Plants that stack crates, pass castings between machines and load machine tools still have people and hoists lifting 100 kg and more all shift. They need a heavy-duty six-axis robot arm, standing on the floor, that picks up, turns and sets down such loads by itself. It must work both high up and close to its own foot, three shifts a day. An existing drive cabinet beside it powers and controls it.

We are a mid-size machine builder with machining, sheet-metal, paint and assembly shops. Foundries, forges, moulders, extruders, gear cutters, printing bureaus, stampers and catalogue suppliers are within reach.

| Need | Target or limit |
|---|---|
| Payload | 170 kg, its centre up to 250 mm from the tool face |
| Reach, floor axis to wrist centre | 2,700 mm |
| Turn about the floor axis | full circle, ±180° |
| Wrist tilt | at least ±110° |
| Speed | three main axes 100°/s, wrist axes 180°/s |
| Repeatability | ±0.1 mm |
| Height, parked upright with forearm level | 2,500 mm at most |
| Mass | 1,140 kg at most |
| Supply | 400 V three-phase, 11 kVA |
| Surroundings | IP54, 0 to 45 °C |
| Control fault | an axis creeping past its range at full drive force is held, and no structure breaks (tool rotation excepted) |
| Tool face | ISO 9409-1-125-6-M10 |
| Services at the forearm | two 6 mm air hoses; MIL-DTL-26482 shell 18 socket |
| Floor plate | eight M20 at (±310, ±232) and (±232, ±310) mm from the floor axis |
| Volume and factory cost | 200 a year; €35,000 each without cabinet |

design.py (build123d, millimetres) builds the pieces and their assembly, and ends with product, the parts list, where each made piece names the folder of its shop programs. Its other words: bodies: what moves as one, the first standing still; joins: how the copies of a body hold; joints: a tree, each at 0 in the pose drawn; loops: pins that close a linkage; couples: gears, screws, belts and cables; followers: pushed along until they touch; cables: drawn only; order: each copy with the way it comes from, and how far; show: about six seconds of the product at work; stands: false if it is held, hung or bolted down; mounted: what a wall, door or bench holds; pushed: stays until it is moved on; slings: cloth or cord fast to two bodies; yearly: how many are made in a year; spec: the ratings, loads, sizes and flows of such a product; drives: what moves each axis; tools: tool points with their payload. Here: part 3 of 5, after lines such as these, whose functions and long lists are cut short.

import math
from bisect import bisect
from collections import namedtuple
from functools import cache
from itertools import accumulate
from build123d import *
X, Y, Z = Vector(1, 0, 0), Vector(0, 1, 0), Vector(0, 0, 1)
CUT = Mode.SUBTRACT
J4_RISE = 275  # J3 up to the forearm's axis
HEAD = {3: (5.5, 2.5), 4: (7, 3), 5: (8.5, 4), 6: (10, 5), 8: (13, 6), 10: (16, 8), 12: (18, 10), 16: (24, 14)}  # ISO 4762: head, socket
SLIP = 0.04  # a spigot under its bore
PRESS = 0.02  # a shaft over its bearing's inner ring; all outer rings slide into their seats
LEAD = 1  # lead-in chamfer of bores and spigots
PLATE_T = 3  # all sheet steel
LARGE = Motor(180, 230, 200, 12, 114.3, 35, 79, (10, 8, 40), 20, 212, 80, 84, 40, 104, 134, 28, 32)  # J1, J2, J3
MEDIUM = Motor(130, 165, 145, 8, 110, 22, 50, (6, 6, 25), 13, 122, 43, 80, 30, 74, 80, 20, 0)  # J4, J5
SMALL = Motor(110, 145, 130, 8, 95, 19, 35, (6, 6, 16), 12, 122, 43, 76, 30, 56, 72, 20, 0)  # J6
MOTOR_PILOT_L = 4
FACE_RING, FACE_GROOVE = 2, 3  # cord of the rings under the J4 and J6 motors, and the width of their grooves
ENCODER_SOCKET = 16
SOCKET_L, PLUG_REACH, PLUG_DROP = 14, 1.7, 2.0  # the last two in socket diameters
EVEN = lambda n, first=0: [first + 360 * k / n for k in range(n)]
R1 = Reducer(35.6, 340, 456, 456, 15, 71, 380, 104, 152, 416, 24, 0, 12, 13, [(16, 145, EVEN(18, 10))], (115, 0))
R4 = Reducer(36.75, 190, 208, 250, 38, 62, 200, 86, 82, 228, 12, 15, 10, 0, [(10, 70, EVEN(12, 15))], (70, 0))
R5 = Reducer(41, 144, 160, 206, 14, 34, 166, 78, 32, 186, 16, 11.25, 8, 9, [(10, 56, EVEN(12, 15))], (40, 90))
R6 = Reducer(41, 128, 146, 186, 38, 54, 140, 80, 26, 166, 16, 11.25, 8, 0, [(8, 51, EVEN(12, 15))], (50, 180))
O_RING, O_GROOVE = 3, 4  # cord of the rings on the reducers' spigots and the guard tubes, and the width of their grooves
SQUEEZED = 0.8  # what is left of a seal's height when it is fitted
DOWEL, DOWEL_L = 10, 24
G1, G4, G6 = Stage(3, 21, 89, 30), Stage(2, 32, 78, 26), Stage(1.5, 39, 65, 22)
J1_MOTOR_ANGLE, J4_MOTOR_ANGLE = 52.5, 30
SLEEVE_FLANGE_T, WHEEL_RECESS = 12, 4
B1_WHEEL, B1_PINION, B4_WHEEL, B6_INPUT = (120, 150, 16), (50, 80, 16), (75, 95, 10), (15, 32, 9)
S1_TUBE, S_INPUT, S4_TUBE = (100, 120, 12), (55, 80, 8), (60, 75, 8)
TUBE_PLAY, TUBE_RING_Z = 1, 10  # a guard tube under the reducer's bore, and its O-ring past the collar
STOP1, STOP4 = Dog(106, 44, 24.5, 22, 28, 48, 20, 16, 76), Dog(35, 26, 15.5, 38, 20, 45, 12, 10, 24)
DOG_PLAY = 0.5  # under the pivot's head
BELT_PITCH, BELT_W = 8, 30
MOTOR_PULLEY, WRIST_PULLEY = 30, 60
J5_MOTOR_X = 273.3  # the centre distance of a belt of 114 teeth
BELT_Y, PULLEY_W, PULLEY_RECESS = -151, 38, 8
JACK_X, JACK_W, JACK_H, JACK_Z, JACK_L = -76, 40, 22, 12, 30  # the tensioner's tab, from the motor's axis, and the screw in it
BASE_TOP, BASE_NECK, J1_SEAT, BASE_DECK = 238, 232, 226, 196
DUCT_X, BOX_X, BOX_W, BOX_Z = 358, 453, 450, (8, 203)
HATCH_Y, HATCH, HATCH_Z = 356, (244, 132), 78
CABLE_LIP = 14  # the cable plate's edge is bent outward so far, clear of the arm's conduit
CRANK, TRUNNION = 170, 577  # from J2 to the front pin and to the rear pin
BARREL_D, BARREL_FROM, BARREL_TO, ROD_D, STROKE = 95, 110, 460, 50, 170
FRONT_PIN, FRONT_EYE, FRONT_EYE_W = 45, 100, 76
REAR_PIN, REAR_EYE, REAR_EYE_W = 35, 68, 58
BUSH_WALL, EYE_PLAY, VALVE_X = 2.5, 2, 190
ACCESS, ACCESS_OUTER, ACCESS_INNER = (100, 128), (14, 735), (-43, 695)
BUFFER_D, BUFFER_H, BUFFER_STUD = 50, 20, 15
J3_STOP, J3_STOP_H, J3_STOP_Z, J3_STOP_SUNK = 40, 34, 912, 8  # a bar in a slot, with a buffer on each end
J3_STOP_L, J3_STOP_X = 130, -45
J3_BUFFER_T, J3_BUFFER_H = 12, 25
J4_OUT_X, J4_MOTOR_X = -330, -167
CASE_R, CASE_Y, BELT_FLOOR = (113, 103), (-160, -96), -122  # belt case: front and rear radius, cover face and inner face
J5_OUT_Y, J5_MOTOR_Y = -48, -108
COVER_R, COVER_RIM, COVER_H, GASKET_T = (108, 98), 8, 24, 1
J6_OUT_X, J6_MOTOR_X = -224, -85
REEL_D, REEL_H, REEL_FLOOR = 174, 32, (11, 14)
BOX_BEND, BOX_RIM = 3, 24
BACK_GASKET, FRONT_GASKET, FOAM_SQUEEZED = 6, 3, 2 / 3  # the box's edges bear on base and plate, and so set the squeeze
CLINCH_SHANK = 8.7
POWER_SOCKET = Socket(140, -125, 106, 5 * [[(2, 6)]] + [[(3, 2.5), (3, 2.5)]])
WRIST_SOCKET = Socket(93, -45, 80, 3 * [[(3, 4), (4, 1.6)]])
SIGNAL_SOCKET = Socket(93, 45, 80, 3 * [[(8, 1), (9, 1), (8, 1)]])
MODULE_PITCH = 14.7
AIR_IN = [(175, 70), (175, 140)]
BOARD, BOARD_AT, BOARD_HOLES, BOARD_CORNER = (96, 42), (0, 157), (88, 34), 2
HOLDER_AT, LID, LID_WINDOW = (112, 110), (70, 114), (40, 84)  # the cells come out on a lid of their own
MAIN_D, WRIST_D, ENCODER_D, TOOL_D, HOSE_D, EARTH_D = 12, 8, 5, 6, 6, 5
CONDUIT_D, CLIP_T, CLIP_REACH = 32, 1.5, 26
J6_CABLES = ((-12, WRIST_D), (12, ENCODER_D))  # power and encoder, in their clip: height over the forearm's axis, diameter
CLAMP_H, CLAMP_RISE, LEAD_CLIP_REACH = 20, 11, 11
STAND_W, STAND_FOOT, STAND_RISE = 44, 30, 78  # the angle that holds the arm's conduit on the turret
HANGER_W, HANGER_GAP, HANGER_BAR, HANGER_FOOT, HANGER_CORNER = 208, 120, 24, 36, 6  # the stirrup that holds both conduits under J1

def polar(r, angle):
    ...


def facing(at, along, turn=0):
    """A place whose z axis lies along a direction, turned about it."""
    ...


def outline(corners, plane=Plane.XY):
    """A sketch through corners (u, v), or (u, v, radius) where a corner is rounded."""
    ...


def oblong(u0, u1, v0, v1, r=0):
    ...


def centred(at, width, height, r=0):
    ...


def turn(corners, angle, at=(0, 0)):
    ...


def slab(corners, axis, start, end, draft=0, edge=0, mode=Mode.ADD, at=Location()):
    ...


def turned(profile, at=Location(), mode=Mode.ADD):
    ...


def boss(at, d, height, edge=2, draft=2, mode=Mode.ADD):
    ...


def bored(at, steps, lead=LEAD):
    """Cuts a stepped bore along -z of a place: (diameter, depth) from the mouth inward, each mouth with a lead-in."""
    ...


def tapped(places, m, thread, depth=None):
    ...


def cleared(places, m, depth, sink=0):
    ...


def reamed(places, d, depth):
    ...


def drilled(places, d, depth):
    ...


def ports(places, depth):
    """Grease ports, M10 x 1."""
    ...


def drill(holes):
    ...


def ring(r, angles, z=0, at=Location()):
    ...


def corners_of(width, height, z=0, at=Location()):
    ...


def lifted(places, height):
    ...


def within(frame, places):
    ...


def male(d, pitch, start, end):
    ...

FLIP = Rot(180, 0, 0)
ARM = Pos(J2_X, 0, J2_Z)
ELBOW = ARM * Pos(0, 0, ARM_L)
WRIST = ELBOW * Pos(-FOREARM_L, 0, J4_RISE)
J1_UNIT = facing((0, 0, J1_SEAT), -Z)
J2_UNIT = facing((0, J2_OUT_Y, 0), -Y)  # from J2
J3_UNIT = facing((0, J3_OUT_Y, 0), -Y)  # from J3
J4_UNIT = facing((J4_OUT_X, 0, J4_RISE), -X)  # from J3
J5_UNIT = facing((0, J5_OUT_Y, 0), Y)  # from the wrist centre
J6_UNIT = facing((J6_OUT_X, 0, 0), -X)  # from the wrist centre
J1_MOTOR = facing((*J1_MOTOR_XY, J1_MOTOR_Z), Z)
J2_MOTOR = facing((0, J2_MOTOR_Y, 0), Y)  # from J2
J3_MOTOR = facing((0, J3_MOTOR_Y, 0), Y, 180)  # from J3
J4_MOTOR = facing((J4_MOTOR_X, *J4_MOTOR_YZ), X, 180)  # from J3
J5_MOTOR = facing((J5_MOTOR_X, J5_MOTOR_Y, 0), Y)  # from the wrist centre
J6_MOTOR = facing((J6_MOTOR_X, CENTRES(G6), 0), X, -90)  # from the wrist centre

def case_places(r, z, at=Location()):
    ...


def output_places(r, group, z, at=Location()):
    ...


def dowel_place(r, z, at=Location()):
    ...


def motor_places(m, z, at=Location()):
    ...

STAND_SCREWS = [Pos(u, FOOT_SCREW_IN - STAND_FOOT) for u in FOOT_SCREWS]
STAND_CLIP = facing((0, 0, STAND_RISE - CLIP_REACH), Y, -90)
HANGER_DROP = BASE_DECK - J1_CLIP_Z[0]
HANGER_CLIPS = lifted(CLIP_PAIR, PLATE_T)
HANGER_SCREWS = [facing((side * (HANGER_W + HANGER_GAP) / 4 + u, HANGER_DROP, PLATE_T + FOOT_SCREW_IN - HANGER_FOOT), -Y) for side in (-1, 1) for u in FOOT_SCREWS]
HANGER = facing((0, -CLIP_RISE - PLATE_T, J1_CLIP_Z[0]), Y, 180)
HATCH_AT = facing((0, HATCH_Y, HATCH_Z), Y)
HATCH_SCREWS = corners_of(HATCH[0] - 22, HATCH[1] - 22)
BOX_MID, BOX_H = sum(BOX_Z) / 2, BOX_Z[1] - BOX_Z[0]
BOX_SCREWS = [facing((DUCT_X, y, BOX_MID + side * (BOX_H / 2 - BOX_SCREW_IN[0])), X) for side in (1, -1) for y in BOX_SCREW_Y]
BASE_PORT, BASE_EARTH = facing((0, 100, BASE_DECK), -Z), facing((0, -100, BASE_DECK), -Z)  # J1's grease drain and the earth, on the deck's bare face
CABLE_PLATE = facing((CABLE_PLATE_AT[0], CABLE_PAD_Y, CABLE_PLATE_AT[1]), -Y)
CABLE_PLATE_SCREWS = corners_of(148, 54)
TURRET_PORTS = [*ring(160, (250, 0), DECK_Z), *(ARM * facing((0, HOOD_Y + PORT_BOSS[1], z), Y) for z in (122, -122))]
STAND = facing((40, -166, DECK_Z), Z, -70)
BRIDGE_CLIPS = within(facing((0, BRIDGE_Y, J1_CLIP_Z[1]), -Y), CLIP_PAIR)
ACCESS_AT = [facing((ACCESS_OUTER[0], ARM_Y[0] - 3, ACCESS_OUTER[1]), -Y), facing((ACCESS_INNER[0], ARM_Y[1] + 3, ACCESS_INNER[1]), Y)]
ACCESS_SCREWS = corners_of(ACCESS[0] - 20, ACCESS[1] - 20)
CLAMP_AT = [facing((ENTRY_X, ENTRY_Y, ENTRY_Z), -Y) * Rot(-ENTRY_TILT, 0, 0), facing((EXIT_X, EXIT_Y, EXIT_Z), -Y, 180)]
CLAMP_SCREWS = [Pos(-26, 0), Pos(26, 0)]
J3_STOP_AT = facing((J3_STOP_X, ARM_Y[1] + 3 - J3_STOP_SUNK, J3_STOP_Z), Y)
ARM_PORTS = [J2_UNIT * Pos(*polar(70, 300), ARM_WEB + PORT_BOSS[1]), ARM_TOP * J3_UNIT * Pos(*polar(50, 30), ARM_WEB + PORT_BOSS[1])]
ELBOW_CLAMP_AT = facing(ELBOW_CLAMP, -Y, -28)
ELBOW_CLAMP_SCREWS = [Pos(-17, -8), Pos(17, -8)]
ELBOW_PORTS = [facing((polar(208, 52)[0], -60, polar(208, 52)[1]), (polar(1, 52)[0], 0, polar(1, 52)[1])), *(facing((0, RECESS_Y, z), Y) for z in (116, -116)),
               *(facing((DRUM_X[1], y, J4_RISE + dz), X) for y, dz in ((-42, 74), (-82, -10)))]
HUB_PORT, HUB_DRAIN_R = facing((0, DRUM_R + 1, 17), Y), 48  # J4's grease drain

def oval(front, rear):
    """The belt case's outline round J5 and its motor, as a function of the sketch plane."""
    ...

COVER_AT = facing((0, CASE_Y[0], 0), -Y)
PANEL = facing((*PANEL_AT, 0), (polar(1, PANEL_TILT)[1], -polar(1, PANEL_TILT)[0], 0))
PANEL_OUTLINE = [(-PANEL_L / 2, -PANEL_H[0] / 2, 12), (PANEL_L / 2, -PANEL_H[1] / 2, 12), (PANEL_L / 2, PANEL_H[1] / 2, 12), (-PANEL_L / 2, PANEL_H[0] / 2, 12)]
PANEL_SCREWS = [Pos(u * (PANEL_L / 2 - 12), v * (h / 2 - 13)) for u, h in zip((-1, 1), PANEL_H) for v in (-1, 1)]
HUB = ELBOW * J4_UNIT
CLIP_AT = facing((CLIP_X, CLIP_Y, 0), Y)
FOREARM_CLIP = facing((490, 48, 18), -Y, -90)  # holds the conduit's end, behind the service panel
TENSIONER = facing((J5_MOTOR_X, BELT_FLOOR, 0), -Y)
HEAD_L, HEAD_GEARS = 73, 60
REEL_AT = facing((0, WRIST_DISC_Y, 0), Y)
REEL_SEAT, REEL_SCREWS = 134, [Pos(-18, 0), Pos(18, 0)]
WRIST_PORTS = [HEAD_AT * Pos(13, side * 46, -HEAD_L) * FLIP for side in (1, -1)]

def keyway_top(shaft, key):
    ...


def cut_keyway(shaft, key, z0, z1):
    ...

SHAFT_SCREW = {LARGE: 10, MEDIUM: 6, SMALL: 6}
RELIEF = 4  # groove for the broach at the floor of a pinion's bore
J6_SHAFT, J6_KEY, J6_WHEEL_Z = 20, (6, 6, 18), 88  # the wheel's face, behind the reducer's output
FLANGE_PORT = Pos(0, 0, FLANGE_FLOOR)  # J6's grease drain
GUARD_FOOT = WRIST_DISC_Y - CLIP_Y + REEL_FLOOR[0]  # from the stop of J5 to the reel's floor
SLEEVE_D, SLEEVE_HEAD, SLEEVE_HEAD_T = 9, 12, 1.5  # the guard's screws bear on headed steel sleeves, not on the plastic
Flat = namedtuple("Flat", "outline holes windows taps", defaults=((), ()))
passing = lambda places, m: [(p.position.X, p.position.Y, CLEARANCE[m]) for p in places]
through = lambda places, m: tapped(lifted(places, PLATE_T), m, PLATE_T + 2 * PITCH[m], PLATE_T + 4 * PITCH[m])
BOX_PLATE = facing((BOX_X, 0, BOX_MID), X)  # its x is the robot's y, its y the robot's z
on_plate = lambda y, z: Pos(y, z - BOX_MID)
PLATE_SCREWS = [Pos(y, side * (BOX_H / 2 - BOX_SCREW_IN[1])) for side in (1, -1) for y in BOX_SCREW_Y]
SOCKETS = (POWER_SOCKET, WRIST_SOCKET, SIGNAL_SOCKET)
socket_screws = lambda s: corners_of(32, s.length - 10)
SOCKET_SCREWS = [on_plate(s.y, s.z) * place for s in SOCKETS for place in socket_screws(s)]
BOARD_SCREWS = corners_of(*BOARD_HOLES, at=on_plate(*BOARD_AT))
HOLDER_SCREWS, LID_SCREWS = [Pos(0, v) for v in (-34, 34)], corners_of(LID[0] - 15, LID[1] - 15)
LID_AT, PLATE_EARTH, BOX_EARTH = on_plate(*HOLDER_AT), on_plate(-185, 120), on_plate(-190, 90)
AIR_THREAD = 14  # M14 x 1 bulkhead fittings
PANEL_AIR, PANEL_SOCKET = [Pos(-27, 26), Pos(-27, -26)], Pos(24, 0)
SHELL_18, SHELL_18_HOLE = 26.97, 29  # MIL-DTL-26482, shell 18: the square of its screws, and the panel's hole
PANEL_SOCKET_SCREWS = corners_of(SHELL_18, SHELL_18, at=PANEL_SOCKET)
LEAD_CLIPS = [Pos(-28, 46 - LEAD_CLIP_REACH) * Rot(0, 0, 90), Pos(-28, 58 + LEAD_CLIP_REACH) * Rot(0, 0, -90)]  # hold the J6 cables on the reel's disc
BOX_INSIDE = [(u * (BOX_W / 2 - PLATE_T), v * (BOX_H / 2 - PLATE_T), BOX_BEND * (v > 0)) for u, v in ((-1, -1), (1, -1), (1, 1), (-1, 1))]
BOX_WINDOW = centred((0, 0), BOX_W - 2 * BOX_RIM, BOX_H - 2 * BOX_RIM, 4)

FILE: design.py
BACK_SCREWS = [on_plate(place.position.Y, place.position.Z) for place in BOX_SCREWS]
CLIP_SCREW = Pos(-CLIP_REACH, 98)  # of the conduit's clip
FLATS = {
    "connector_plate": Flat(centred((0, 0), BOX_W, BOX_H, 8),
                            passing(PLATE_SCREWS, 6) + passing(SOCKET_SCREWS, 4) + passing(BOARD_SCREWS, 3) + [(y, z - BOX_MID, AIR_THREAD + 0.5) for y, z in AIR_IN],
                            [centred((s.y, s.z - BOX_MID), 35, s.length - 24, 3) for s in SOCKETS] + [centred(tuple(LID_AT.position)[:2], *LID_WINDOW, 3)],
                            through(within(LID_AT, LID_SCREWS), 4) + through([PLATE_EARTH], 6)),
    "battery_lid": Flat(centred((0, 0), *LID, 6), passing(LID_SCREWS, 4), taps=through(HOLDER_SCREWS, 3)),
    "hatch_plate": Flat(centred((0, 0), *HATCH, 6), passing(HATCH_SCREWS, 6)),
    "access_plate": Flat(centred((0, 0), *ACCESS, 10), passing(ACCESS_SCREWS, 6)),
    "turret_cable_plate": Flat([(-86, -44), (88, -38, 8), (88, 38, 8), (-86, 44)], passing(CABLE_PLATE_SCREWS, 6)),  # without its lip
    "service_panel": Flat(PANEL_OUTLINE, passing(PANEL_SCREWS, 6) + [(p.position.X, p.position.Y, AIR_THREAD + 0.5) for p in PANEL_AIR] + [(PANEL_SOCKET.position.X, 0, SHELL_18_HOLE)],
                          taps=through(PANEL_SOCKET_SCREWS, 3)),
    "clamp_plate": Flat(oblong(-39, 39, -13, 112, 6), passing(CLAMP_SCREWS, 6) + passing([CLIP_SCREW], 5)),
    "reel_disc": Flat(centred((0, 0), REEL_D, REEL_D, REEL_D / 2), passing(REEL_SCREWS, 6), [oblong(-14, 44, 39, 63, 11)], through(LEAD_CLIPS, 4)),
}
# The connector box is a hood, a floor, a back and a front frame, welded tight all round
BOX_L = BOX_X - DUCT_X
BOX_FLATS = {
    "box_floor": Flat(oblong(0, BOX_L, PLATE_T - BOX_W / 2, BOX_W / 2 - PLATE_T), []),
    "box_back": Flat(BOX_INSIDE, passing(BACK_SCREWS, 6), [centred((0, 0), 330, 106, 12)], through([BOX_EARTH], 6)),
    "box_frame": Flat(BOX_INSIDE, [], [BOX_WINDOW], drilled(lifted(PLATE_SCREWS, PLATE_T), CLINCH_SHANK, PLATE_T + 1)),
}
# Every lead leaves the box through a tight hole of its own in the back's gasket: y, z, diameter
MAIN_LEADS = [(POWER_SOCKET.y, POWER_SOCKET.z + 30 * k, MAIN_D) for k in (1, 0, -1)]
WRIST_LEADS = [(WRIST_SOCKET.y, WRIST_SOCKET.z + 18 * k, WRIST_D) for k in (1, 0, -1)]
ENCODER_LEADS = [(SIGNAL_SOCKET.y + side * 8, SIGNAL_SOCKET.z + 14 * k, ENCODER_D) for side in (1, -1) for k in (1, 0, -1)]
TOOL_LEAD, EARTH_LEAD = (SIGNAL_SOCKET.y, SIGNAL_SOCKET.z + 28, TOOL_D), (-152, 145, EARTH_D)
AIR_LEADS = [(152, z, HOSE_D) for _, z in AIR_IN]
LEAD_HOLES = [(y, z - BOX_MID, d) for y, z, d in (*MAIN_LEADS, *WRIST_LEADS, *ENCODER_LEADS, TOOL_LEAD, EARTH_LEAD, *AIR_LEADS)]
GASKETS = {
    "box_gasket": (Flat(BOX_INSIDE, passing([*BACK_SCREWS, BOX_EARTH], 6) + LEAD_HOLES), BACK_GASKET),
    "plate_gasket": (Flat(BOX_INSIDE, passing(PLATE_SCREWS, 6), [BOX_WINDOW]), FRONT_GASKET),
    "lid_gasket": (Flat(centred((0, 0), *LID, 6), passing(LID_SCREWS, 4), [centred((0, 0), *LID_WINDOW, 3)]), FRONT_GASKET),
}


def flat(plate, thickness=PLATE_T):
    with BuildPart() as sheet:
        with BuildSketch():
            add(outline(plate.outline))
            for x, y, d in plate.holes:
                with Locations((x, y)):
                    Circle(d / 2, mode=CUT)
            for window in plate.windows:
                add(outline(window), mode=CUT)
        extrude(amount=thickness)
        if plate.taps:
            drill(plate.taps)
    return sheet.part


def make_connector_plate():
    return flat(FLATS["connector_plate"])


def make_hatch_plate():
    return flat(FLATS["hatch_plate"])


def make_access_plate():
    return flat(FLATS["access_plate"])


def make_turret_cable_plate():
    (end, low), t = FLATS["turret_cable_plate"].outline[0], PLATE_T
    lip = end - BOX_BEND - t
    with BuildPart() as plate:
        add(flat(FLATS["turret_cable_plate"]))
        slab([(end, t), (end, 0), (lip, 0, BOX_BEND + t), (lip, CABLE_LIP), (lip + t, CABLE_LIP), (lip + t, t, BOX_BEND)], "Y", low, -low)
    return plate.part


def make_service_panel():
    return flat(FLATS["service_panel"])


def make_clamp_plate():
    return flat(FLATS["clamp_plate"])


def make_reel_disc():
    return flat(FLATS["reel_disc"])


def make_battery_lid():
    return flat(FLATS["battery_lid"])


def make_box_floor():
    return flat(BOX_FLATS["box_floor"])


def make_box_back():
    return flat(BOX_FLATS["box_back"])


def make_box_frame():
    return flat(BOX_FLATS["box_frame"])


def make_box_gasket():
    return flat(*GASKETS["box_gasket"])


def make_plate_gasket():
    return flat(*GASKETS["plate_gasket"])


def make_lid_gasket():
    return flat(*GASKETS["lid_gasket"])


def make_box_hood():
    """The outer face of its roof lies on z = 0."""
    w, t, r = BOX_W / 2, PLATE_T, BOX_BEND
    with BuildPart() as hood:
        slab([(-w, BOX_H), (-w, 0, r + t), (w, 0, r + t), (w, BOX_H), (w - t, BOX_H), (w - t, t, r), (t - w, t, r), (t - w, BOX_H)], "X", 0, BOX_L)
    return hood.part


# The tensioner lies under the two front screws of the J5 motor, and its jack screw pushes the motor away from the wrist
TENSIONER_SCREWS = motor_places(MEDIUM, 0)[1:3]
TENSIONER_BAR = oblong(-62, -40, -62, 62, 4)
JACK_AT = facing((JACK_X + PLATE_T, 0, JACK_Z), X)
JACK_HOLE = through([JACK_AT * Pos(0, 0, -PLATE_T)], 6)


def make_belt_tensioner():
    t, end = PLATE_T, TENSIONER_BAR[0][0]
    with BuildPart() as angle:
        slab(TENSIONER_BAR, "Z", 0, t)
        slab([(end, t), (end, 0), (JACK_X, 0, BOX_BEND + t), (JACK_X, JACK_H), (JACK_X + t, JACK_H), (JACK_X + t, t, BOX_BEND)], "Y", -JACK_W / 2, JACK_W / 2)
        drill(cleared(lifted(TENSIONER_SCREWS, t), MEDIUM.screw, t + 1) + JACK_HOLE)
    return angle.part


ANGLE_W, ANGLE_SPAN, ANGLE_LEG = 52, (-18, 35), 38  # the angle that carries the conduit's clip on the elbow
ANGLE_CLIP = facing((-14, ANGLE_SPAN[1], PLATE_T + 14 - ANGLE_LEG), Y)
ANGLE_HOLES = cleared([ANGLE_CLIP], 5, PLATE_T + 1)


def make_elbow_clip_angle():
    (low, top), t = ANGLE_SPAN, PLATE_T
    with BuildPart() as angle:
        slab([(low, 0), (low, t), (top, t, BOX_BEND + t), (top, t - ANGLE_LEG), (top - t, t - ANGLE_LEG), (top - t, 0, BOX_BEND)], "X", -ANGLE_W / 2, ANGLE_W / 2)
        drill(cleared(lifted(ELBOW_CLAMP_SCREWS, t), 6, t + 1) + ANGLE_HOLES)
    return angle.part


STAND_H = STAND_RISE + 10


def make_clip_stand():
    t = PLATE_T
    with BuildPart() as stand:
        slab([(-STAND_FOOT, t), (-STAND_FOOT, 0), (0, 0, BOX_BEND + t), (0, STAND_H), (-t, STAND_H), (-t, t, BOX_BEND)], "X", -STAND_W / 2, STAND_W / 2)
        drill(cleared(lifted(STAND_SCREWS, t), 6, t + 1) + cleared([STAND_CLIP], 5, t + 1))
    return stand.part


def make_clip_hanger():
    t, bar, top = PLATE_T, HANGER_BAR / 2, HANGER_DROP
    with BuildPart() as hanger:
        slab([(-bar, 0), (-bar, t), (top, t, BOX_BEND + t), (top, t - HANGER_FOOT), (top - t, t - HANGER_FOOT), (top - t, 0, BOX_BEND)], "X", -HANGER_W / 2, HANGER_W / 2)
        slab(oblong(-HANGER_GAP / 2, HANGER_GAP / 2, bar, top + 2 * HANGER_CORNER, HANGER_CORNER), "Z", t + 1, -HANGER_FOOT, mode=CUT)
        drill(cleared(lifted(HANGER_SCREWS, t), 6, t + 1) + cleared(HANGER_CLIPS, 5, t + 1))
    return hanger.part


BOARD_T, BOARD_POST = 1.6, 12


def make_battery_board():
    """Shares two lithium cells among the six encoders."""
    with BuildPart() as board:
        with BuildSketch():
            RectangleRounded(*BOARD, BOARD_CORNER)
            with GridLocations(*BOARD_HOLES, 2, 2):
                Circle(3.2 / 2, mode=CUT)
        extrude(amount=BOARD_T)
    return board.part


# ---------------------------------------------------------------- bought: reducers
def carrier_face(r):
    """Thickness of the output flange, which holds the threads, and the radius and section of the main bearings."""
    depth = max(m for m, _, _ in r.bolts) * 2 + 4
    section = round(r.spigot / 18)
    return depth, r.spigot / 2 - round(r.spigot / 26) - 3, section


def bearing_levels(r):
    depth, _, section = carrier_face(r)
    return depth + 2, r.length - 8 - section


def reducer_threads(r):
    return [h for k, (m, _, _) in enumerate(r.bolts) for h in tapped(output_places(r, k, 0), m, 1.5 * m + 2, 1.5 * m + 3)]


def o_ring_level(r):
    return r.back + 11


def reducer_case(r):
    depth, race, section = carrier_face(r)
    first, second = bearing_levels(r)
    spigot, groove = r.spigot / 2 - SLIP / 2, o_ring_level(r)
    floor = spigot - SQUEEZED * O_RING
    nose = [(r.output / 2 + 0.5, -8), (r.nose / 2, -8), (r.nose / 2, -r.front)] if r.nose < r.flange else [(r.output / 2 + 0.5, -r.front)]
    with BuildPart() as case:
        turned(nose + [(r.flange / 2, -r.front, 1), (r.flange / 2, -r.back, 1), (spigot, -r.back), (spigot, O_GROOVE / 2 - groove), (floor, O_GROOVE / 2 - groove),
                       (floor, -O_GROOVE / 2 - groove), (spigot, -O_GROOVE / 2 - groove), (spigot, 2 + LEAD - r.length), (spigot - LEAD, 2 - r.length), (race, 2 - r.length),
                       (race, -second), (race - section / 2, -second), (race - section / 2, -first - section), (race, -first - section), (race, -depth - 1), (r.output / 2 + 0.5, -depth - 1)])
        drill(cleared(case_places(r, -r.front), r.screw, r.back - r.front + 1, r.sink))
        if r is R1:  # notches in the rim, for prising the turret off
            for angle in EVEN(r.count, 7.5):
                slab(turn(oblong(r.flange / 2 - 5, r.flange / 2 + 2, -17, 17), angle), "Z", -r.back + 20, -r.back - 1, mode=CUT)
    return case.part


def reducer_carrier(r, tube=None, collar=True):
    depth, race, section = carrier_face(r)
    first, second = bearing_levels(r)
    out, journal = r.output / 2 - SLIP / 2, race - section
    centre = [((tube[0] + TUBE_PLAY) / 2, z) for z in (-depth, 0)] if tube else [(0, -depth), (0, 0)]
    groove = [(r.bore / 2, -depth - 12), (r.bore / 2 + 3, -depth - 12), (r.bore / 2 + 3, -depth - 6), (r.bore / 2, -depth - 6)]
    with BuildPart() as carrier:
        turned([(out - LEAD, 0), (out, -LEAD), (out, -depth), (race - section / 2 - 1, -depth), (race - section / 2 - 1, -first), (journal, -first), (journal, -second - section),
                (race - section / 2 - 1, -second - section), (race - section / 2 - 1, -second - section - 1), (race - 1, -second - section - 1), (race - 1, -r.length),
                (r.bore / 2, -r.length), *groove * collar, (r.bore / 2, -depth), *centre])
        drill(reducer_threads(r) + reamed(dowel_place(r, 0), DOWEL, DOWEL_L / 2))
    return carrier.part


def main_bearing(r):
    """One of the pair of angular-contact bearings that carry the link."""
    _, race, section = carrier_face(r)
    with BuildPart() as bearing:
        turned([(race - section + 0.04, -0.05, 1), (race, -0.05, 1), (race, 0.05 - section, 1), (race - section + 0.04, 0.05 - section, 1)])
    return bearing.part


def input_stub(r):
    """The part of a reducer's input that runs in the carrier, with its retaining collar."""
    depth, a = carrier_face(r)[0], r.bore / 2 - 0.04
    return [(a, -depth - 2), (a, -depth - 6.1), (a + 2.5, -depth - 6.1), (a + 2.5, -depth - 11.9), (a, -depth - 11.9)]


def sleeve_threads(r, w):
    return tapped([p * FLIP for p in ring(w.circle / 2, EVEN(w.count), -r.length - SLEEVE_FLANGE_T)], w.screw, SLEEVE_FLANGE_T - 1, SLEEVE_FLANGE_T - 0.9)


def input_sleeve(r, w):
    end = r.length + SLEEVE_FLANGE_T
    with BuildPart() as sleeve:
        turned([(w.bore / 2, -carrier_face(r)[0] - 2), *input_stub(r), (r.bore / 2 - 0.04, -r.length - 1), (w.flange / 2 - SLIP / 2, -r.length - 1), (w.flange / 2 - SLIP / 2, -end), (w.bore / 2, -end)])
        drill(sleeve_threads(r, w))
    return sleeve.part


DRAW_WEB = 22  # between the motor's shaft and the head of the bolt that draws an input gear onto it


def draw_bolt(at):
    return at * Pos(0, 0, -LARGE.shaft_l - DRAW_WEB) * FLIP


def input_shaft(r, motor_y, out_y):
    """Input gear of J2 or J3. It is keyed and bolted to the motor's shaft, goes in with the motor, and touches the reducer only with its teeth."""
    face, start, d = motor_y - out_y, carrier_face(r)[0] + 2, S_INPUT[0]
    end, floor = face - 6, face - LARGE.shaft_l
    with BuildPart() as shaft:
        turned([(0, -start), (d / 2 - 6, -start), (d / 2 - 5, -start - 1), (d / 2 - 5, -start - 22), (d / 2, -start - 34), (d / 2, 3 - end), (d / 2 - 1.5, -end), (0, -end)])
        bored(Pos(0, 0, -end) * FLIP, [(LARGE.shaft, end - floor)])
        cut_keyway(LARGE.shaft, LARGE.key, -end - 1, -floor)
        drill(cleared([Pos(0, 0, -start)], SHAFT_SCREW[LARGE], floor - start + 1, floor - start - DRAW_WEB))
    return shaft.part


J5_SHAFT, J5_KEY = 22, MEDIUM.key
J5_SHAFT_END = J5_OUT_Y - BELT_Y + PULLEY_W / 2 - PULLEY_RECESS - 1
J5_SHAFT_THREAD = tapped([Pos(0, 0, -J5_SHAFT_END) * FLIP], 6, 14)


def key_outline(key):
    return centred((0, 0), key[0], key[2], key[0] / 2)


def key_place(shaft, key, z):
    """A parallel key on +x of a shaft, its middle at z."""
    return facing((keyway_top(shaft, key) - 0.2 - key[1], 0, z), X)


def cut_key_seat(shaft, key, z):
    slab(key_outline(key), "Z", 0, key[1], mode=CUT, at=key_place(shaft, key, z))


def parallel_key(key):
    with BuildPart() as piece:
        slab(centred((0, 0), key[0] - 0.02, key[2] - 0.02, key[0] / 2 - 0.01), "Z", 0, key[1])
    return piece.part


J5_KEY_Z = 1 + J5_KEY[2] / 2 - J5_SHAFT_END
J6_KEY_Z = -J6_WHEEL_Z - G6.width / 2
J6_BEARING_Z, J6_STEP = R6.back + HEAD_GEARS, 18  # the step carries a spacer between the wheel and the bearing


def make_j5_reducer_input():
    shoulder = J5_OUT_Y - BELT_Y - PULLEY_W / 2
    with BuildPart() as shaft:
        turned([(0, -carrier_face(R5)[0] - 2), *input_stub(R5), (R5.bore / 2 - 0.04, -shoulder), (J5_SHAFT / 2 - 0.01, -shoulder), (J5_SHAFT / 2 - 0.01, -J5_SHAFT_END), (0, -J5_SHAFT_END)])
        cut_key_seat(J5_SHAFT, J5_KEY, J5_KEY_Z)
        drill(J5_SHAFT_THREAD)
    return shaft.part


def make_j6_reducer_input():
    seat, journal, end = J6_SHAFT / 2 + PRESS / 2, B6_INPUT[0] / 2 + 0.005, J6_BEARING_Z + B6_INPUT[2]
    with BuildPart() as shaft:
        turned([(0, -carrier_face(R6)[0] - 2), *input_stub(R6), (R6.bore / 2 - 0.04, -J6_WHEEL_Z), (seat, -J6_WHEEL_Z), (seat, -J6_WHEEL_Z - G6.width),
                (J6_STEP / 2, -J6_WHEEL_Z - G6.width), (J6_STEP / 2, -J6_BEARING_Z), (journal, -J6_BEARING_Z), (journal, 0.5 - end), (journal - 0.5, -end), (0, -end)])
        cut_key_seat(J6_SHAFT, J6_KEY, J6_KEY_Z)
    return shaft.part


def o_ring(radius, cord):
    with BuildPart() as piece:
        Torus(radius, cord / 2)
    return piece.part


def bore_ring(bore):
    return o_ring((bore - SQUEEZED * O_RING) / 2, O_RING)


# ---------------------------------------------------------------- bought: servo motors
def motor_section(m, grow=0):
    """The frame's square, its corners fluted for the flange's screws."""
    def sketch_on(plane):
        with BuildSketch(plane) as sketch:
            Rectangle(m.square - 4 + grow, m.square - 4 + grow)
            Circle(m.corners / 2 - 3, mode=Mode.INTERSECT)
            with PolarLocations(m.circle / 2 + 10, 4, 45):
                SlotCenterToCenter(20, HEAD[m.screw][0] + 4, mode=CUT)
        return sketch.sketch
    return sketch_on


def flange_threads(m):
    return tapped([p * FLIP for p in motor_places(m, 0)], m.screw, m.flange_t, m.flange_t + 1)


def motor_frame(m, tapped_flange=False):
    """Flange, frame and stator."""
    with BuildPart() as frame:
        with BuildSketch():
            Rectangle(m.square, m.square)
            Circle(m.corners / 2, mode=Mode.INTERSECT)
        extrude(amount=m.flange_t)
        slab(motor_section(m), "Z", m.flange_t, m.frame_l)
        for angle in EVEN(4):  # cooling flutes
            for v in (-0.22, 0.22):
                slab(turn(centred((m.square / 2 - 2, v * m.square), 5, 5), angle), "Z", m.flange_t + 10, m.frame_l - 10, mode=CUT)
        turned([(0, 0), (m.pilot / 2 - SLIP / 2, 0), (m.pilot / 2 - SLIP / 2, 0.5 - MOTOR_PILOT_L), (m.pilot / 2 - 0.5, -MOTOR_PILOT_L), (0, -MOTOR_PILOT_L)])
        journal, room, middle = m.shaft / 2 + 2.52, m.rotor_d / 2 + 1, m.frame_l / 2
        turned([(0, -5), (journal, -5), (journal, middle - m.rotor_l / 2 - 0.1), (room, middle - m.rotor_l / 2 - 0.1), (room, middle + m.rotor_l / 2 + 0.1),
                (journal, middle + m.rotor_l / 2 + 0.1), (journal, m.frame_l + 1), (0, m.frame_l + 1)], mode=CUT)
        drill(flange_threads(m) if tapped_flange else cleared(motor_places(m, m.flange_t), m.screw, m.flange_t + 1))
    return frame.part


def power_socket(m):
    return facing((m.square / 2 + 4 + m.neck, 0, m.frame_l + m.brake_l / 2), X)


def encoder_socket(m):
    return facing((m.cap_d / 2 + 8 + m.neck, 0, m.frame_l + m.brake_l + m.cap_l / 2), X)


def socket_thread(place, d):
    return male(d, 1, (place * Pos(0, 0, 2)).position, (place * Pos(0, 0, SOCKET_L)).position)


def add_socket(place, d, height, neck):
    slab(centred((0, 0), d + 14, height, 3), "Z", -16 - neck, -neck, at=place)
    if neck:
        boss(place * Pos(0, 0, -neck), d + 6, neck, 1, 0)
    boss(place, d, SOCKET_L, 0, 0)


def motor_brake(m):
    """Rear shield with the spring-applied brake and the power socket."""
    top = m.frame_l + m.brake_l
    with BuildPart() as brake:
        if m is LARGE:
            turned([(0, m.frame_l), (m.square / 2 - 3, m.frame_l), (m.square / 2 - 4, top, 6), (0, top)])
            for angle in (a + k * 5 for a in (90, 180, 270) for k in range(-4, 5)):
                slab(turn(centred((m.square / 2 - 3, 0), 5, 3), angle), "Z", m.frame_l + 8, top, mode=CUT)
        else:
            slab(motor_section(m, 2), "Z", m.frame_l, top)
        add_socket(power_socket(m), m.socket, m.socket + 12, m.neck)
        disc, middle = m.rotor_d / 2 + 1, m.frame_l + m.brake_l / 2
        turned([(0, m.frame_l), (m.shaft / 2 + 3, m.frame_l), (m.shaft / 2 + 3, middle - 4.3), (disc, middle - 4.3), (disc, middle + 4.3), (7, middle + 4.3), (7, top), (0, top)], mode=CUT)
    return brake.part


def motor_encoder(m):
    foot = m.frame_l + m.brake_l
    with BuildPart() as encoder:
        turned([(0, foot + 14), (m.cap_d / 2 - 12, foot + 14), (m.cap_d / 2 - 12, foot), (m.cap_d / 2, foot), (m.cap_d / 2 - 1, foot + m.cap_l, 4), (0, foot + m.cap_l)])
        add_socket(encoder_socket(m), ENCODER_SOCKET, m.cap_l - 6, m.neck)
    return encoder.part


def motor_key_z(m):
    return RELIEF + 1 + m.key[2] / 2 - m.shaft_l


def shaft_thread(m):
    return tapped([Pos(0, 0, -m.shaft_l) * FLIP], SHAFT_SCREW[m], 2.2 * SHAFT_SCREW[m])


def motor_rotor(m):
    """Shaft, magnet rotor, brake disc and code disc."""
    end, journal, middle, brake, foot = m.shaft / 2 - 0.01, m.shaft / 2 + 2.5, m.frame_l / 2, m.frame_l + m.brake_l / 2, m.frame_l + m.brake_l
    with BuildPart() as rotor:
        turned([(0, -m.shaft_l), (end - 0.5, -m.shaft_l), (end, 0.5 - m.shaft_l), (end, -MOTOR_PILOT_L - 1), (journal, -MOTOR_PILOT_L - 1), (journal, middle - m.rotor_l / 2),
                (m.rotor_d / 2, middle - m.rotor_l / 2), (m.rotor_d / 2, middle + m.rotor_l / 2), (journal, middle + m.rotor_l / 2), (journal, brake - 4), (m.rotor_d / 2, brake - 4),
                (m.rotor_d / 2, brake + 4), (6, brake + 4), (6, foot + 8), (20, foot + 8), (20, foot + 10), (0, foot + 10)])
        cut_key_seat(m.shaft, m.key, motor_key_z(m))
        drill(shaft_thread(m))
    return rotor.part


def plug_tail(d):
    """Where the cable leaves an angled plug, heading +x."""
    return Vector(PLUG_DROP * d, 0, PLUG_REACH * d + 2)


def angled_plug(d):
    """Keyed round plug with a coupling ring, screwed on its socket along z."""
    high, r = plug_tail(d).Z, d / 2
    with BuildPart() as plug:
        turned([(r, 2), (r + 4, 2, 1), (r + 4, SOCKET_L + 4, 1), (r + 1, SOCKET_L + 4), (r + 1, high - r), (0, high - r), (0, SOCKET_L), (r, SOCKET_L)])
        with BuildSketch(Plane.XY.offset(high - r - 2)):
            Circle(r)
        revolve(axis=Axis((r + 2, 0, high - r - 2), Y), revolution_arc=90)
        turned([(0, r + 2), (r + 2, r + 2, 1), (r + 2, r + 12, 1), (r - 2, r + 12), (r - 5, plug_tail(d).X), (0, plug_tail(d).X)], facing((0, 0, high), X))
    return plug.part


# ---------------------------------------------------------------- bought: bearings, seals, belt, balancer, fittings, screws
def bearing_ring(size, inner):
    """One ring of a deep-groove ball bearing; the inner one carries the balls."""
    bore, outside, w = size[0] / 2, size[1] / 2, size[2]
    h, middle = outside - bore, (bore + outside) / 2
    ball = 0.3 * min(h, w)
    with BuildPart() as part:
        turned(oblong(bore, bore + 0.28 * h, 0, w, 0.4) if inner else oblong(outside - 0.28 * h, outside, 0, w, 0.4))
        with Locations((0, 0, w / 2)):
            Torus(middle, max(ball, 0.28 * h) + 0.02 * (not inner), mode=Mode.ADD if inner else CUT)
    return part.part


def lip_seal(size):
    """Rotary shaft seal, its air side on z = 0."""
    r, h, w = size[0] / 2, (size[1] - size[0]) / 2, size[2]
    rim = [(0.93, 0), (1, 0.1), (1, 0.9), (0.93, 1), (0.76, 1), (0.72, 0.95), (0.72, 0.28)]
    lip = [(0.3, 0.28), (0.25, 0.42), (0.36, 0.8), (0.3, 0.95), (0.23, 0.95), (-0.03, 0.72), (0.205, 0.28), (0.22, 0)]
    with BuildPart() as seal:
        turned([(r + a * h, b * w) for a, b in rim] + [(r + a * w, b * w) for a, b in lip])
    return seal.part


BELT_LAND, BELT_BACK = 0.7, 2.5  # inside and outside the pitch line
pitch_radius = lambda count: count * BELT_PITCH / (2 * math.pi)


def make_belt():
    """Its teeth lie in the pulleys' grooves and are left off."""
    with BuildPart() as belt:
        for h, mode in ((BELT_BACK, Mode.ADD), (-BELT_LAND, CUT)):
            slab(oval(pitch_radius(WRIST_PULLEY) + h, pitch_radius(MOTOR_PULLEY) + h), "Z", -BELT_W / 2, BELT_W / 2, mode=mode)
    return belt.part


def pulley(count, hub):
    """HTD pulley, its belt on z = 0. The one with a hub has flanges; the other is webbed and has none, so that the belt slides off it."""
    r, w, bore = pitch_radius(count) - BELT_LAND, PULLEY_W / 2, J5_SHAFT / 2
    flange = 2 * bool(hub)
    flanged = [(r + 5, -w), (r + 5, flange - w), (r, flange - w), (r, w - flange), (r + 5, w - flange), (r + 5, w), (17, w), (17, w + hub), (bore, w + hub)]
    webbed = [(24, -w), (24, -5, 3), (r - 10, -5, 3), (r - 10, -w), (r, -w), (r, w), (r - 10, w), (r - 10, 5, 3), (24, 5, 3), (24, w), (bore, w)]
    with BuildPart() as wheel:
        turned([(bore, PULLEY_RECESS - w), (16, PULLEY_RECESS - w), (16, -w), *(flanged if hub else webbed)])
        with BuildSketch(Plane.XY.offset(flange - w)):
            with PolarLocations(r - 0.8, count):
                Circle(2.6)
        extrude(amount=PULLEY_W - 2 * flange, mode=CUT)
        if not hub:
            with PolarLocations(45, 5, 36):
                Hole(14)
        cut_keyway(J5_SHAFT, J5_KEY, -w, w + hub)
    return wheel.part


def washer(bore, d, t):
    with BuildPart() as piece:
        turned(oblong(bore / 2, d / 2, 0, t))
    return piece.part


def headed_sleeve(bore, length):
    with BuildPart() as piece:
        turned(oblong(bore / 2, SLEEVE_D / 2, -length, 0))
        turned(oblong(bore / 2, SLEEVE_HEAD / 2, 0, SLEEVE_HEAD_T))
    return piece.part


PIN_TO_PIN = CRANK + TRUNNION
ALONG = facing((0, 0, 0), X)
PISTON_AT, ROD_END = BARREL_TO - 44, PIN_TO_PIN - 50
EYE_THREAD, EYE_STUD = 30, 36  # M30 x 2
VALVE_AT = facing((VALVE_X, 2 - BARREL_D / 2, 0), -Y)  # under the barrel
VALVE_PORT = ports([VALVE_AT], 16)
PISTON_STOP = PISTON_AT - 24 - STROKE
GAS_ROOM, ROD_BORE, END_WALL = 67, 36, 9  # the gas also fills the barrel past the piston's stop, and the hollow rod
PISTON_PASSAGES = drilled(ring(32, EVEN(4), PISTON_AT, ALONG), 6, 25)  # let the gas round the rod


def add_eye(x, outside, width, pin_d):
    turned([(0, -width / 2), (outside / 2, -width / 2, 4), (outside / 2, width / 2, 4), (0, width / 2)], Pos(x, 0))
    turned(oblong(0, pin_d / 2 + BUSH_WALL, -width, width), Pos(x, 0), CUT)


def make_gas_spring_eye():
    with BuildPart() as eye:
        turned([(0, 30), (32, 30), (32, BARREL_FROM - 22), (41, BARREL_FROM - 16), (41, BARREL_FROM), (EYE_THREAD / 2, BARREL_FROM), (EYE_THREAD / 2, BARREL_FROM + EYE_STUD), (0, BARREL_FROM + EYE_STUD)], ALONG)
        add_eye(0, FRONT_EYE, FRONT_EYE_W, FRONT_PIN)
    return eye.part


def make_gas_spring_barrel():
    r, floor = BARREL_D / 2, BARREL_FROM + EYE_STUD + 3 + END_WALL
    with BuildPart() as barrel:
        turned([(0, BARREL_FROM + EYE_STUD + 3), (EYE_THREAD / 2, BARREL_FROM + EYE_STUD + 3), (EYE_THREAD / 2, BARREL_FROM), (r, BARREL_FROM, 3), (r, BARREL_TO, 3), (ROD_D / 2 + 0.04, BARREL_TO),
                (ROD_D / 2 + 0.04, PISTON_AT + 4), (r - 9, PISTON_AT + 4), (r - 9, PISTON_STOP), (GAS_ROOM / 2, PISTON_STOP), (GAS_ROOM / 2, floor), (0, floor)], ALONG)
        boss(VALVE_AT, 20, 3, 0, 0, CUT)
        drill(VALVE_PORT)
    return barrel.part


def make_charging_valve():
    with BuildPart() as valve:
        slab([polar(8, a) for a in EVEN(6)], "Z", 0, 6)
        boss(Pos(0, 0, 6), 11, 10, 1.5, 0)
        add_shank(10, 0, 8)
    return valve.part


def make_gas_spring_rod():
    with BuildPart() as rod:
        turned([(0, PISTON_AT - 24), (BARREL_D / 2 - 9.04, PISTON_AT - 24), (BARREL_D / 2 - 9.04, PISTON_AT), (ROD_D / 2, PISTON_AT), (ROD_D / 2, ROD_END), (EYE_THREAD / 2, ROD_END),
                (EYE_THREAD / 2, ROD_END - EYE_STUD - 3), (0, ROD_END - EYE_STUD - 3)], ALONG)
        turned(oblong(0, ROD_BORE / 2, PISTON_AT - 24, ROD_END - EYE_STUD - 3 - END_WALL), ALONG, CUT)
        drill(PISTON_PASSAGES)
    return rod.part


def make_rod_eye():
    with BuildPart() as eye:
        turned([(0, ROD_END - EYE_STUD), (EYE_THREAD / 2, ROD_END - EYE_STUD), (EYE_THREAD / 2, ROD_END), (ROD_D / 2, ROD_END), (ROD_D / 2, PIN_TO_PIN - 22), (0, PIN_TO_PIN - 22)], ALONG)
        add_eye(PIN_TO_PIN, REAR_EYE, REAR_EYE_W, REAR_PIN)
    return eye.part


BELLOWS = (BARREL_TO - 36, PIN_TO_PIN - 72)
BELLOWS_FOLDS, CUFF, CUFF_WALL = 9, 24, 4
FOLD_WALL = 1  # the folds lie flat within the spring's stroke
CUFF_END = BELLOWS[0] + CUFF + 2


def make_bellows():
    """One moulding with its cuff, which is drawn apart because it moves with the barrel."""
    start, end = BARREL_TO, BELLOWS[1] - CUFF
    step = (end - start) / BELLOWS_FOLDS
    front, rear = BARREL_D / 2 + CUFF_WALL, ROD_D / 2 + CUFF_WALL
    folds = [point for k in range(BELLOWS_FOLDS) for point in ((start + (k + 0.5) * step, 62), (start + (k + 1) * step, 54 if k < BELLOWS_FOLDS - 1 else rear))]
    with BuildPart() as bellows:
        with BuildSketch():
            with BuildLine():
                Polyline((CUFF_END, front), (start, front), *folds, (BELLOWS[1], rear))
                offset(amount=FOLD_WALL, side=Side.RIGHT, kind=Kind.INTERSECTION)
            make_face()
        revolve(axis=Axis.X)
        turned(oblong(BARREL_D / 2, front, CUFF_END, start), ALONG)
        turned(oblong(ROD_D / 2, rear, end, BELLOWS[1]), ALONG)
    return bellows.part


def make_bellows_cuff():
    with BuildPart() as cuff:
        turned(oblong(BARREL_D / 2, BARREL_D / 2 + CUFF_WALL, BELLOWS[0], CUFF_END), ALONG)
    return cuff.part


def hose_clamp(d):
    with BuildPart() as clamp:
        turned(oblong(d / 2, d / 2 + 1, -6, 6))
        slab(oblong(-12, 12, d / 2 + 0.5, d / 2 + 11, 3), "Z", -7, 7)
    return clamp.part


def p_clip(d, reach, m):
    """Its screw at the origin, its loop along y."""
    rise, w = d / 2 + CLIP_T, m + 2
    loop = facing((reach, 0, rise), Y)
    with BuildPart() as clip:
        slab(oblong(-w, reach, -w, w), "Z", 0, 2 * CLIP_T)
        turned(oblong(0, rise, -w, w), loop)
        turned(oblong(0, d / 2, -w - 1, w + 1), loop, CUT)
        drill(cleared([Pos(0, 0, 2 * CLIP_T)], m, 4))
    return clip.part


def bush(pin_d, width):
    with BuildPart() as piece:
        turned(oblong(pin_d / 2 + 0.02, pin_d / 2 + BUSH_WALL, -width / 2, width / 2))
    return piece.part


def add_socket_head(d, height, key):
    turned([(0, 0), (d / 2, 0), (d / 2, 0.9 * height), (d / 2 - 0.1 * height, height), (0, height)])
    slab([polar(key / math.sqrt(3), a) for a in EVEN(6)], "Z", 0.45 * height, height, mode=CUT)

def add_shank(m, top, length):
    turned([(0, top), (m / 2, top), (m / 2, 0.6 - length), (m / 2 - 0.6, -length), (0, -length)])


@cache
def screw(m, length):
    """ISO 4762, class 12.9."""
    with BuildPart() as piece:
        add_socket_head(HEAD[m][0], m, HEAD[m][1])
        add_shank(m, 0, length)
    return piece.part


@cache
def button_screw(length):
    """ISO 7380, M6."""
    with BuildPart() as piece:
        turned([(0, 0), (5.25, 0), (5.25, 0.5), (4.7, 1.4), (3.7, 2.5), (2.2, 3.3), (0, 3.3)])
        slab([polar(4 / math.sqrt(3), a) for a in EVEN(6)], "Z", 1.3, 3.3, mode=CUT)
        add_shank(6, 0, length)
    return piece.part


def pivot_screw(dog, head, m, thread):
    """Shoulder screw, ISO 7379; z = 0 is the foot of the shoulder."""
    d, shoulder = dog.pivot, dog.height + DOG_PLAY
    with BuildPart() as piece:
        turned([(0, 0), (d / 2 - 0.02, 0), (d / 2 - 0.02, shoulder), (head / 2, shoulder), (head / 2, shoulder + round(0.7 * d), 1), (0, shoulder + round(0.7 * d))])
        slab([polar(d / 2 / math.sqrt(3), a) for a in EVEN(6)], "Z", shoulder + 0.3 * d, shoulder + d, mode=CUT)
        add_shank(m, 0, thread)
    return piece.part


def headless(m, length):
    """Set screw or grease plug."""
    with BuildPart() as piece:
        add_shank(m, 0, length)
        slab([polar(m / 2 / math.sqrt(3), a) for a in EVEN(6)], "Z", -m / 2, 0, mode=CUT)
    return piece.part


@cache
def dowel(d, length):
    r = d / 2 + 0.006  # m6
    with BuildPart() as piece:
        turned([(0, 0), (r - 1, 0), (r, 1), (r, length - 1), (r - 1, length), (0, length)])
    return piece.part


def diamond_pin():
    """Its shank lies under z = 0; its head bears on two lands only, at +y and -y, so that it clocks what a spigot or another pin centres."""
    r, half = DOWEL / 2, DOWEL_L / 2
    with BuildPart() as piece:
        turned([(0, -half), (r - 1, -half), (r + 0.006, 1 - half), (r + 0.006, 0), (r - 0.006, 0), (r - 0.006, half - 1), (r - 1, half), (0, half)])
        for side in (-1, 1):
            slab([(side * 1.5, r - 0.2), (side * 3.5, 0), (side * 1.5, 0.2 - r), (side * r, -r - 1), (side * DOWEL, 0), (side * r, r + 1)], "Z", 0, half, mode=CUT)
    return piece.part


def add_hexagon(flats, height):
    slab([polar(flats / math.sqrt(3), a) for a in EVEN(6)], "Z", 0, height)


def make_jack_screw():
    """ISO 4017, M6."""
    with BuildPart() as piece:
        add_hexagon(10, 4)
        add_shank(6, 0, JACK_L)
    return piece.part


def make_jack_nut():
    """ISO 4032, M6."""
    with BuildPart() as nut:
        add_hexagon(10, 5.2)
        turned(oblong(0, 3, 0, 5.2), mode=CUT)
    return nut.part


def lock_nut(m, flats, metal, height):
    """ISO 10511."""
    with BuildPart() as nut:
        add_hexagon(flats, metal)
        boss(Pos(0, 0, metal), flats - 0.5, height - metal, 1, 0)
        turned(oblong(0, m / 2, 0, height), mode=CUT)
    return nut.part


def make_clinch_nut():
    with BuildPart() as nut:
        turned([(3, -0.9), (CLINCH_SHANK / 2, -0.9), (CLINCH_SHANK / 2, 0), (5.5, 0), (5.5, 4), (3, 4)])
    return nut.part


def make_j2_buffer():
    with BuildPart() as buffer:
        boss(Location(), BUFFER_D, BUFFER_H, 3, 0)
        add_shank(10, 0, BUFFER_STUD)
    return buffer.part


def bulkhead_socket(s):
    """Rectangular heavy-duty housing with its modules and two locking levers."""
    half = s.length / 2
    with BuildPart() as socket:
        slab(centred((0, 0), 43, s.length, 4), "Z", 0, 5)
        slab(centred((0, 0), 41, s.length - 20, 5), "Z", 5, 27)
        slab(centred((0, 0), 33, s.length - 28, 3), "Z", 12, 28, mode=CUT)
        slab(centred((0, 0), 33, s.length - 28, 3), "Z", -22, 0)
        with BuildSketch(Plane.XY.offset(12)):
            for k, rows in enumerate(s.modules):
                for row, (count, d) in enumerate(rows):
                    with Locations((0, MODULE_PITCH * (k - (len(s.modules) - 1) / 2) + 12 / len(rows) * (row - (len(rows) - 1) / 2))):
                        with GridLocations(28 / count, 0, count, 1):
                            Circle(d / 2)
        extrude(amount=10)
        for end in (-1, 1):
            for side in (-1, 1):
                slab([(end * (half - 30), 12, 3), (end * (half - 34), 34, 3), (end * (half - 16), 30), (end * (half + 8), 30, 2), (end * (half + 2), 18), (end * (half - 12), 10, 3)], "X", side * 20.5, side * 23)
            slab(oblong(-22, 22, end * (half + 1), end * (half + 4)), "Z", 24, 29)
        drill(cleared(lifted(socket_screws(s), 5), 4, 6))
    return socket.part


def make_earth_lug():
    with BuildPart() as lug:
        slab(oblong(-6, 22, -6, 6, 5.5), "Z", 0, 1)
        turned(oblong(0, 3, 12, 24), Pos(0, 0, 3.2) * ALONG)
        drill(cleared([Pos(0, 0, 1)], 6, 2))
    return lug.part


def make_air_fitting():
    """Push-in bulkhead union for a 6 mm hose."""
    with BuildPart() as fitting:
        slab([polar(14, a) for a in EVEN(6, 30)], "Z", 0, 7)
        boss(Pos(0, 0, 7), 19, 8, 2, 0)
        add_shank(AIR_THREAD, 0, 18)
        turned(oblong(0, HOSE_D / 2, -19, 16), mode=CUT)
    return fitting.part


def make_bulkhead_nut():
    with BuildPart() as nut:
        slab([polar(11, a) for a in EVEN(6)], "Z", 0, 5)
        turned(oblong(0, AIR_THREAD / 2, 0, 5), mode=CUT)
    return nut.part


def make_signal_socket():
    with BuildPart() as socket:
        slab(centred((0, 0), 35, 35, 3), "Z", 0, 3)
        turned([(0, -16), (12.7, -16), (12.7, 0), (14.3, 1), (14.3, 14), (12.3, 14), (12.3, 9), (0, 9)])
        drill(cleared(corners_of(SHELL_18, SHELL_18, 3), 3, 4))
    return socket.part


def make_cable_clip():
    """Saddle that holds the two J6 cables."""
    with BuildPart() as clip:
        slab([(-20, 0, 2), (20, 0, 2), (20, CLAMP_H, 6), (-20, CLAMP_H, 6)], "X", -13, 13)
        for z, d in J6_CABLES:
            turned(oblong(0, d / 2, -14, 14), Pos(0, -z, CLAMP_RISE) * ALONG, CUT)
        drill(cleared([Pos(0, 0, CLAMP_H)], 6, CLAMP_H + 1, CLAMP_H - 8))
    return clip.part


CELL_D, CELL_L = 14.5, 50.5  # ER14505


def make_cell_holder():
    with BuildPart() as holder:
        slab(centred((0, 0), 34, 78, 3), "Z", 0, 2)
        slab(centred((0, 0), 34, CELL_L + 7, 2), "Z", 0, 13)
        for u in (-8, 8):
            turned(oblong(0, CELL_D / 2, -CELL_L / 2, CELL_L / 2), facing((u, 0, 9.5), Y), CUT)
        drill(cleared(lifted(HOLDER_SCREWS, 2), 3, 3))
    return holder.part


def make_cell():
    with BuildPart() as cell:
        turned([(0, -CELL_L / 2), (CELL_D / 2, -CELL_L / 2), (CELL_D / 2, CELL_L / 2 - 1.2), (2.5, CELL_L / 2 - 1.2), (2.5, CELL_L / 2), (0, CELL_L / 2)])
    return cell.part


def make_board_post():
    with BuildPart() as post:
        slab([polar(3.1, a) for a in EVEN(6)], "Z", 0, BOARD_POST)
        turned(oblong(0, 1.5, 0, BOARD_POST), mode=CUT)
    return post.part


# ---------------------------------------------------------------- where everything sits
def case_bolts(r, at):
    return case_places(r, -r.front - r.sink, at)


def output_bolts(r, group, at, web, sunk=False):
    return output_places(r, group, web - (r.bolts[group][0] + 1) * sunk, at)


def main_bearings(r, at):
    return [at * Pos(0, 0, -z) for z in bearing_levels(r)]


def meshed(at, g, toward):
    """A pinion, turned so that a gap between its teeth faces the wheel."""
    return at * Rot(0, 0, toward + 180 / g.pinion)


def pinion_screw(at, m, p):
    return at * Pos(0, 0, SHAFT_SCREW[m] + 0.5 - p.end) * FLIP


def motor_key(at, m):
    return at * key_place(m.shaft, m.key, motor_key_z(m))


U1, U2, U3, U4, U5, U6 = J1_UNIT, ARM * J2_UNIT, ELBOW * J3_UNIT, ELBOW * J4_UNIT, WRIST * J5_UNIT, WRIST * J6_UNIT
M1, M2, M3, M4, M5, M6 = J1_MOTOR, ARM * J2_MOTOR, ELBOW * J3_MOTOR, ELBOW * J4_MOTOR, WRIST * J5_MOTOR, WRIST * J6_MOTOR
ROTOR1, ROTOR3 = meshed(M1, G1, J1_MOTOR_ANGLE + 180), M3 * Rot(0, 0, 180)
ROTOR4, ROTOR6 = meshed(M4, G4, J4_MOTOR_ANGLE), meshed(M6, G6, 270)
WHEEL1 = facing((0, 0, J1_SEAT + R1.length + SLEEVE_FLANGE_T - WHEEL_RECESS), Z, J1_MOTOR_ANGLE)
WHEEL4 = ELBOW * facing((J4_OUT_X + R4.length + SLEEVE_FLANGE_T - WHEEL_RECESS, 0, J4_RISE), X, J4_MOTOR_ANGLE)
WHEEL6 = WRIST * facing((J6_OUT_X + J6_WHEEL_Z, 0, 0), X)
IN_GROOVE = Pos(0, 0, -SQUEEZED * FACE_RING / 2)
PULLEYS = [WRIST * facing((x, BELT_Y, 0), Y) for x in (0, J5_MOTOR_X)]
COVER = WRIST * COVER_AT * Pos(0, 0, SQUEEZED * GASKET_T)
BOARD_PLACE = BOX_PLATE * on_plate(*BOARD_AT) * Pos(0, 0, -BOARD_POST) * FLIP
BOX_FOOT = facing((DUCT_X, 0, BOX_MID), X)
BOX_BACK, BOX_FRAME = BOX_FOOT * Pos(0, 0, FOAM_SQUEEZED * BACK_GASKET), BOX_PLATE * Pos(0, 0, -FOAM_SQUEEZED * FRONT_GASKET - PLATE_T)
LID_SEAT = BOX_PLATE * LID_AT * Pos(0, 0, PLATE_T)
LID_PLACE = LID_SEAT * Pos(0, 0, FOAM_SQUEEZED * FRONT_GASKET)
HOLDER = LID_PLACE * FLIP
# Base, box and connector plate each have an earth screw of their own, with a toothed washer under the lug that cuts through the paint
EARTHS = [BASE_EARTH, BOX_BACK * BOX_EARTH * Pos(0, 0, PLATE_T) * Rot(0, 0, 90), BOX_PLATE * PLATE_EARTH * Rot(0, 0, 90) * FLIP]
TOOTHED_T, LUG_T, LOCK_T = 0.7, 1, 1.6
EARTH_LUGS, EARTH_HEADS = lifted(EARTHS, TOOTHED_T), lifted(EARTHS, TOOTHED_T + LUG_T + LOCK_T)
SOCKET_PLACES = [BOX_PLATE * on_plate(s.y, s.z) * Pos(0, 0, PLATE_T) for s in SOCKETS]
AIR_PLACES = [*(BOX_PLATE * on_plate(y, z) for y, z in AIR_IN), *within(WRIST * PANEL, PANEL_AIR)]
# Each motor's plugs, and the way their cables leave
MOTORS = [(M1, LARGE, -90, -62), (M2, LARGE, -90, -62), (M3, LARGE, 0, 0), (M4, MEDIUM, 0, 0), (M5, MEDIUM, -90, 0), (M6, SMALL, -90, 180)]
POWER_PLUGS = [at * power_socket(m) * Rot(0, 0, way) for at, m, way, _ in MOTORS]
ENCODER_PLUGS = [at * encoder_socket(m) * Rot(0, 0, way) for at, m, _, way in MOTORS]
GREASE_PLUGS = [*TURRET_PORTS, *within(ARM, ARM_PORTS), *within(ELBOW, ELBOW_PORTS), *within(WRIST, WRIST_PORTS), BASE_PORT, HUB * HUB_PORT, U6 * FLANGE_PORT]
SHEET_CLIPS = [*(ARM * at * CLIP_SCREW * Pos(0, 0, PLATE_T) for at in CLAMP_AT), ELBOW * ELBOW_CLAMP_AT * ANGLE_CLIP, *within(HANGER, HANGER_CLIPS), STAND * STAND_CLIP]
CONDUIT_CLIPS = [*SHEET_CLIPS, WRIST * FOREARM_CLIP, *BRIDGE_CLIPS]
DISC = WRIST * REEL_AT * Pos(0, 0, REEL_H)
DISC_CLIPS = lifted(within(DISC, LEAD_CLIPS), PLATE_T)
SADDLE = WRIST * CLIP_AT * Pos(0, 0, GUARD_FOOT)
JACK = WRIST * TENSIONER * JACK_AT
NOSE_BUFFER_H = STOP1.nose_h - 26
J3_BUFFERS = [ARM * J3_STOP_AT * facing((side * J3_STOP_L / 2, 0, J3_STOP_H - J3_BUFFER_H / 2), X * side) for side in (-1, 1)]
J5_MOTOR_SCREWS = [place * FLIP for place in motor_places(MEDIUM, BELT_FLOOR - J5_MOTOR_Y, M5)]
INDEX = U6 * Rot(0, 0, 180) * Pos(0, 0, -R6.front)
J6_BOLTS = [place for k, place in enumerate(case_bolts(R6, U6)) if k not in (7, 8)]  # two longer ones hold the index block
PLATE_PLACES = {  # the button-head screws of each plate
    "hatch": within(HATCH_AT, HATCH_SCREWS), "turret": within(CABLE_PLATE, CABLE_PLATE_SCREWS), "panel": within(WRIST * PANEL, PANEL_SCREWS),
    **{f"access {k}": within(ARM * at, ACCESS_SCREWS) for k, at in enumerate(ACCESS_AT, 1)},
    **{f"clip {k}": within(ARM * at, CLAMP_SCREWS) for k, at in enumerate(CLAMP_AT, 1)}, "clip 3": within(ELBOW * ELBOW_CLAMP_AT, ELBOW_CLAMP_SCREWS),
    "hanger": within(HANGER, HANGER_SCREWS), "clip 6": within(STAND, STAND_SCREWS),
}

if __name__ == "__main__":
    large = [motor_frame(LARGE), motor_brake(LARGE), motor_encoder(LARGE), motor_rotor(LARGE)]
    medium = [motor_frame(MEDIUM), motor_brake(MEDIUM), motor_encoder(MEDIUM), motor_rotor(MEDIUM)]
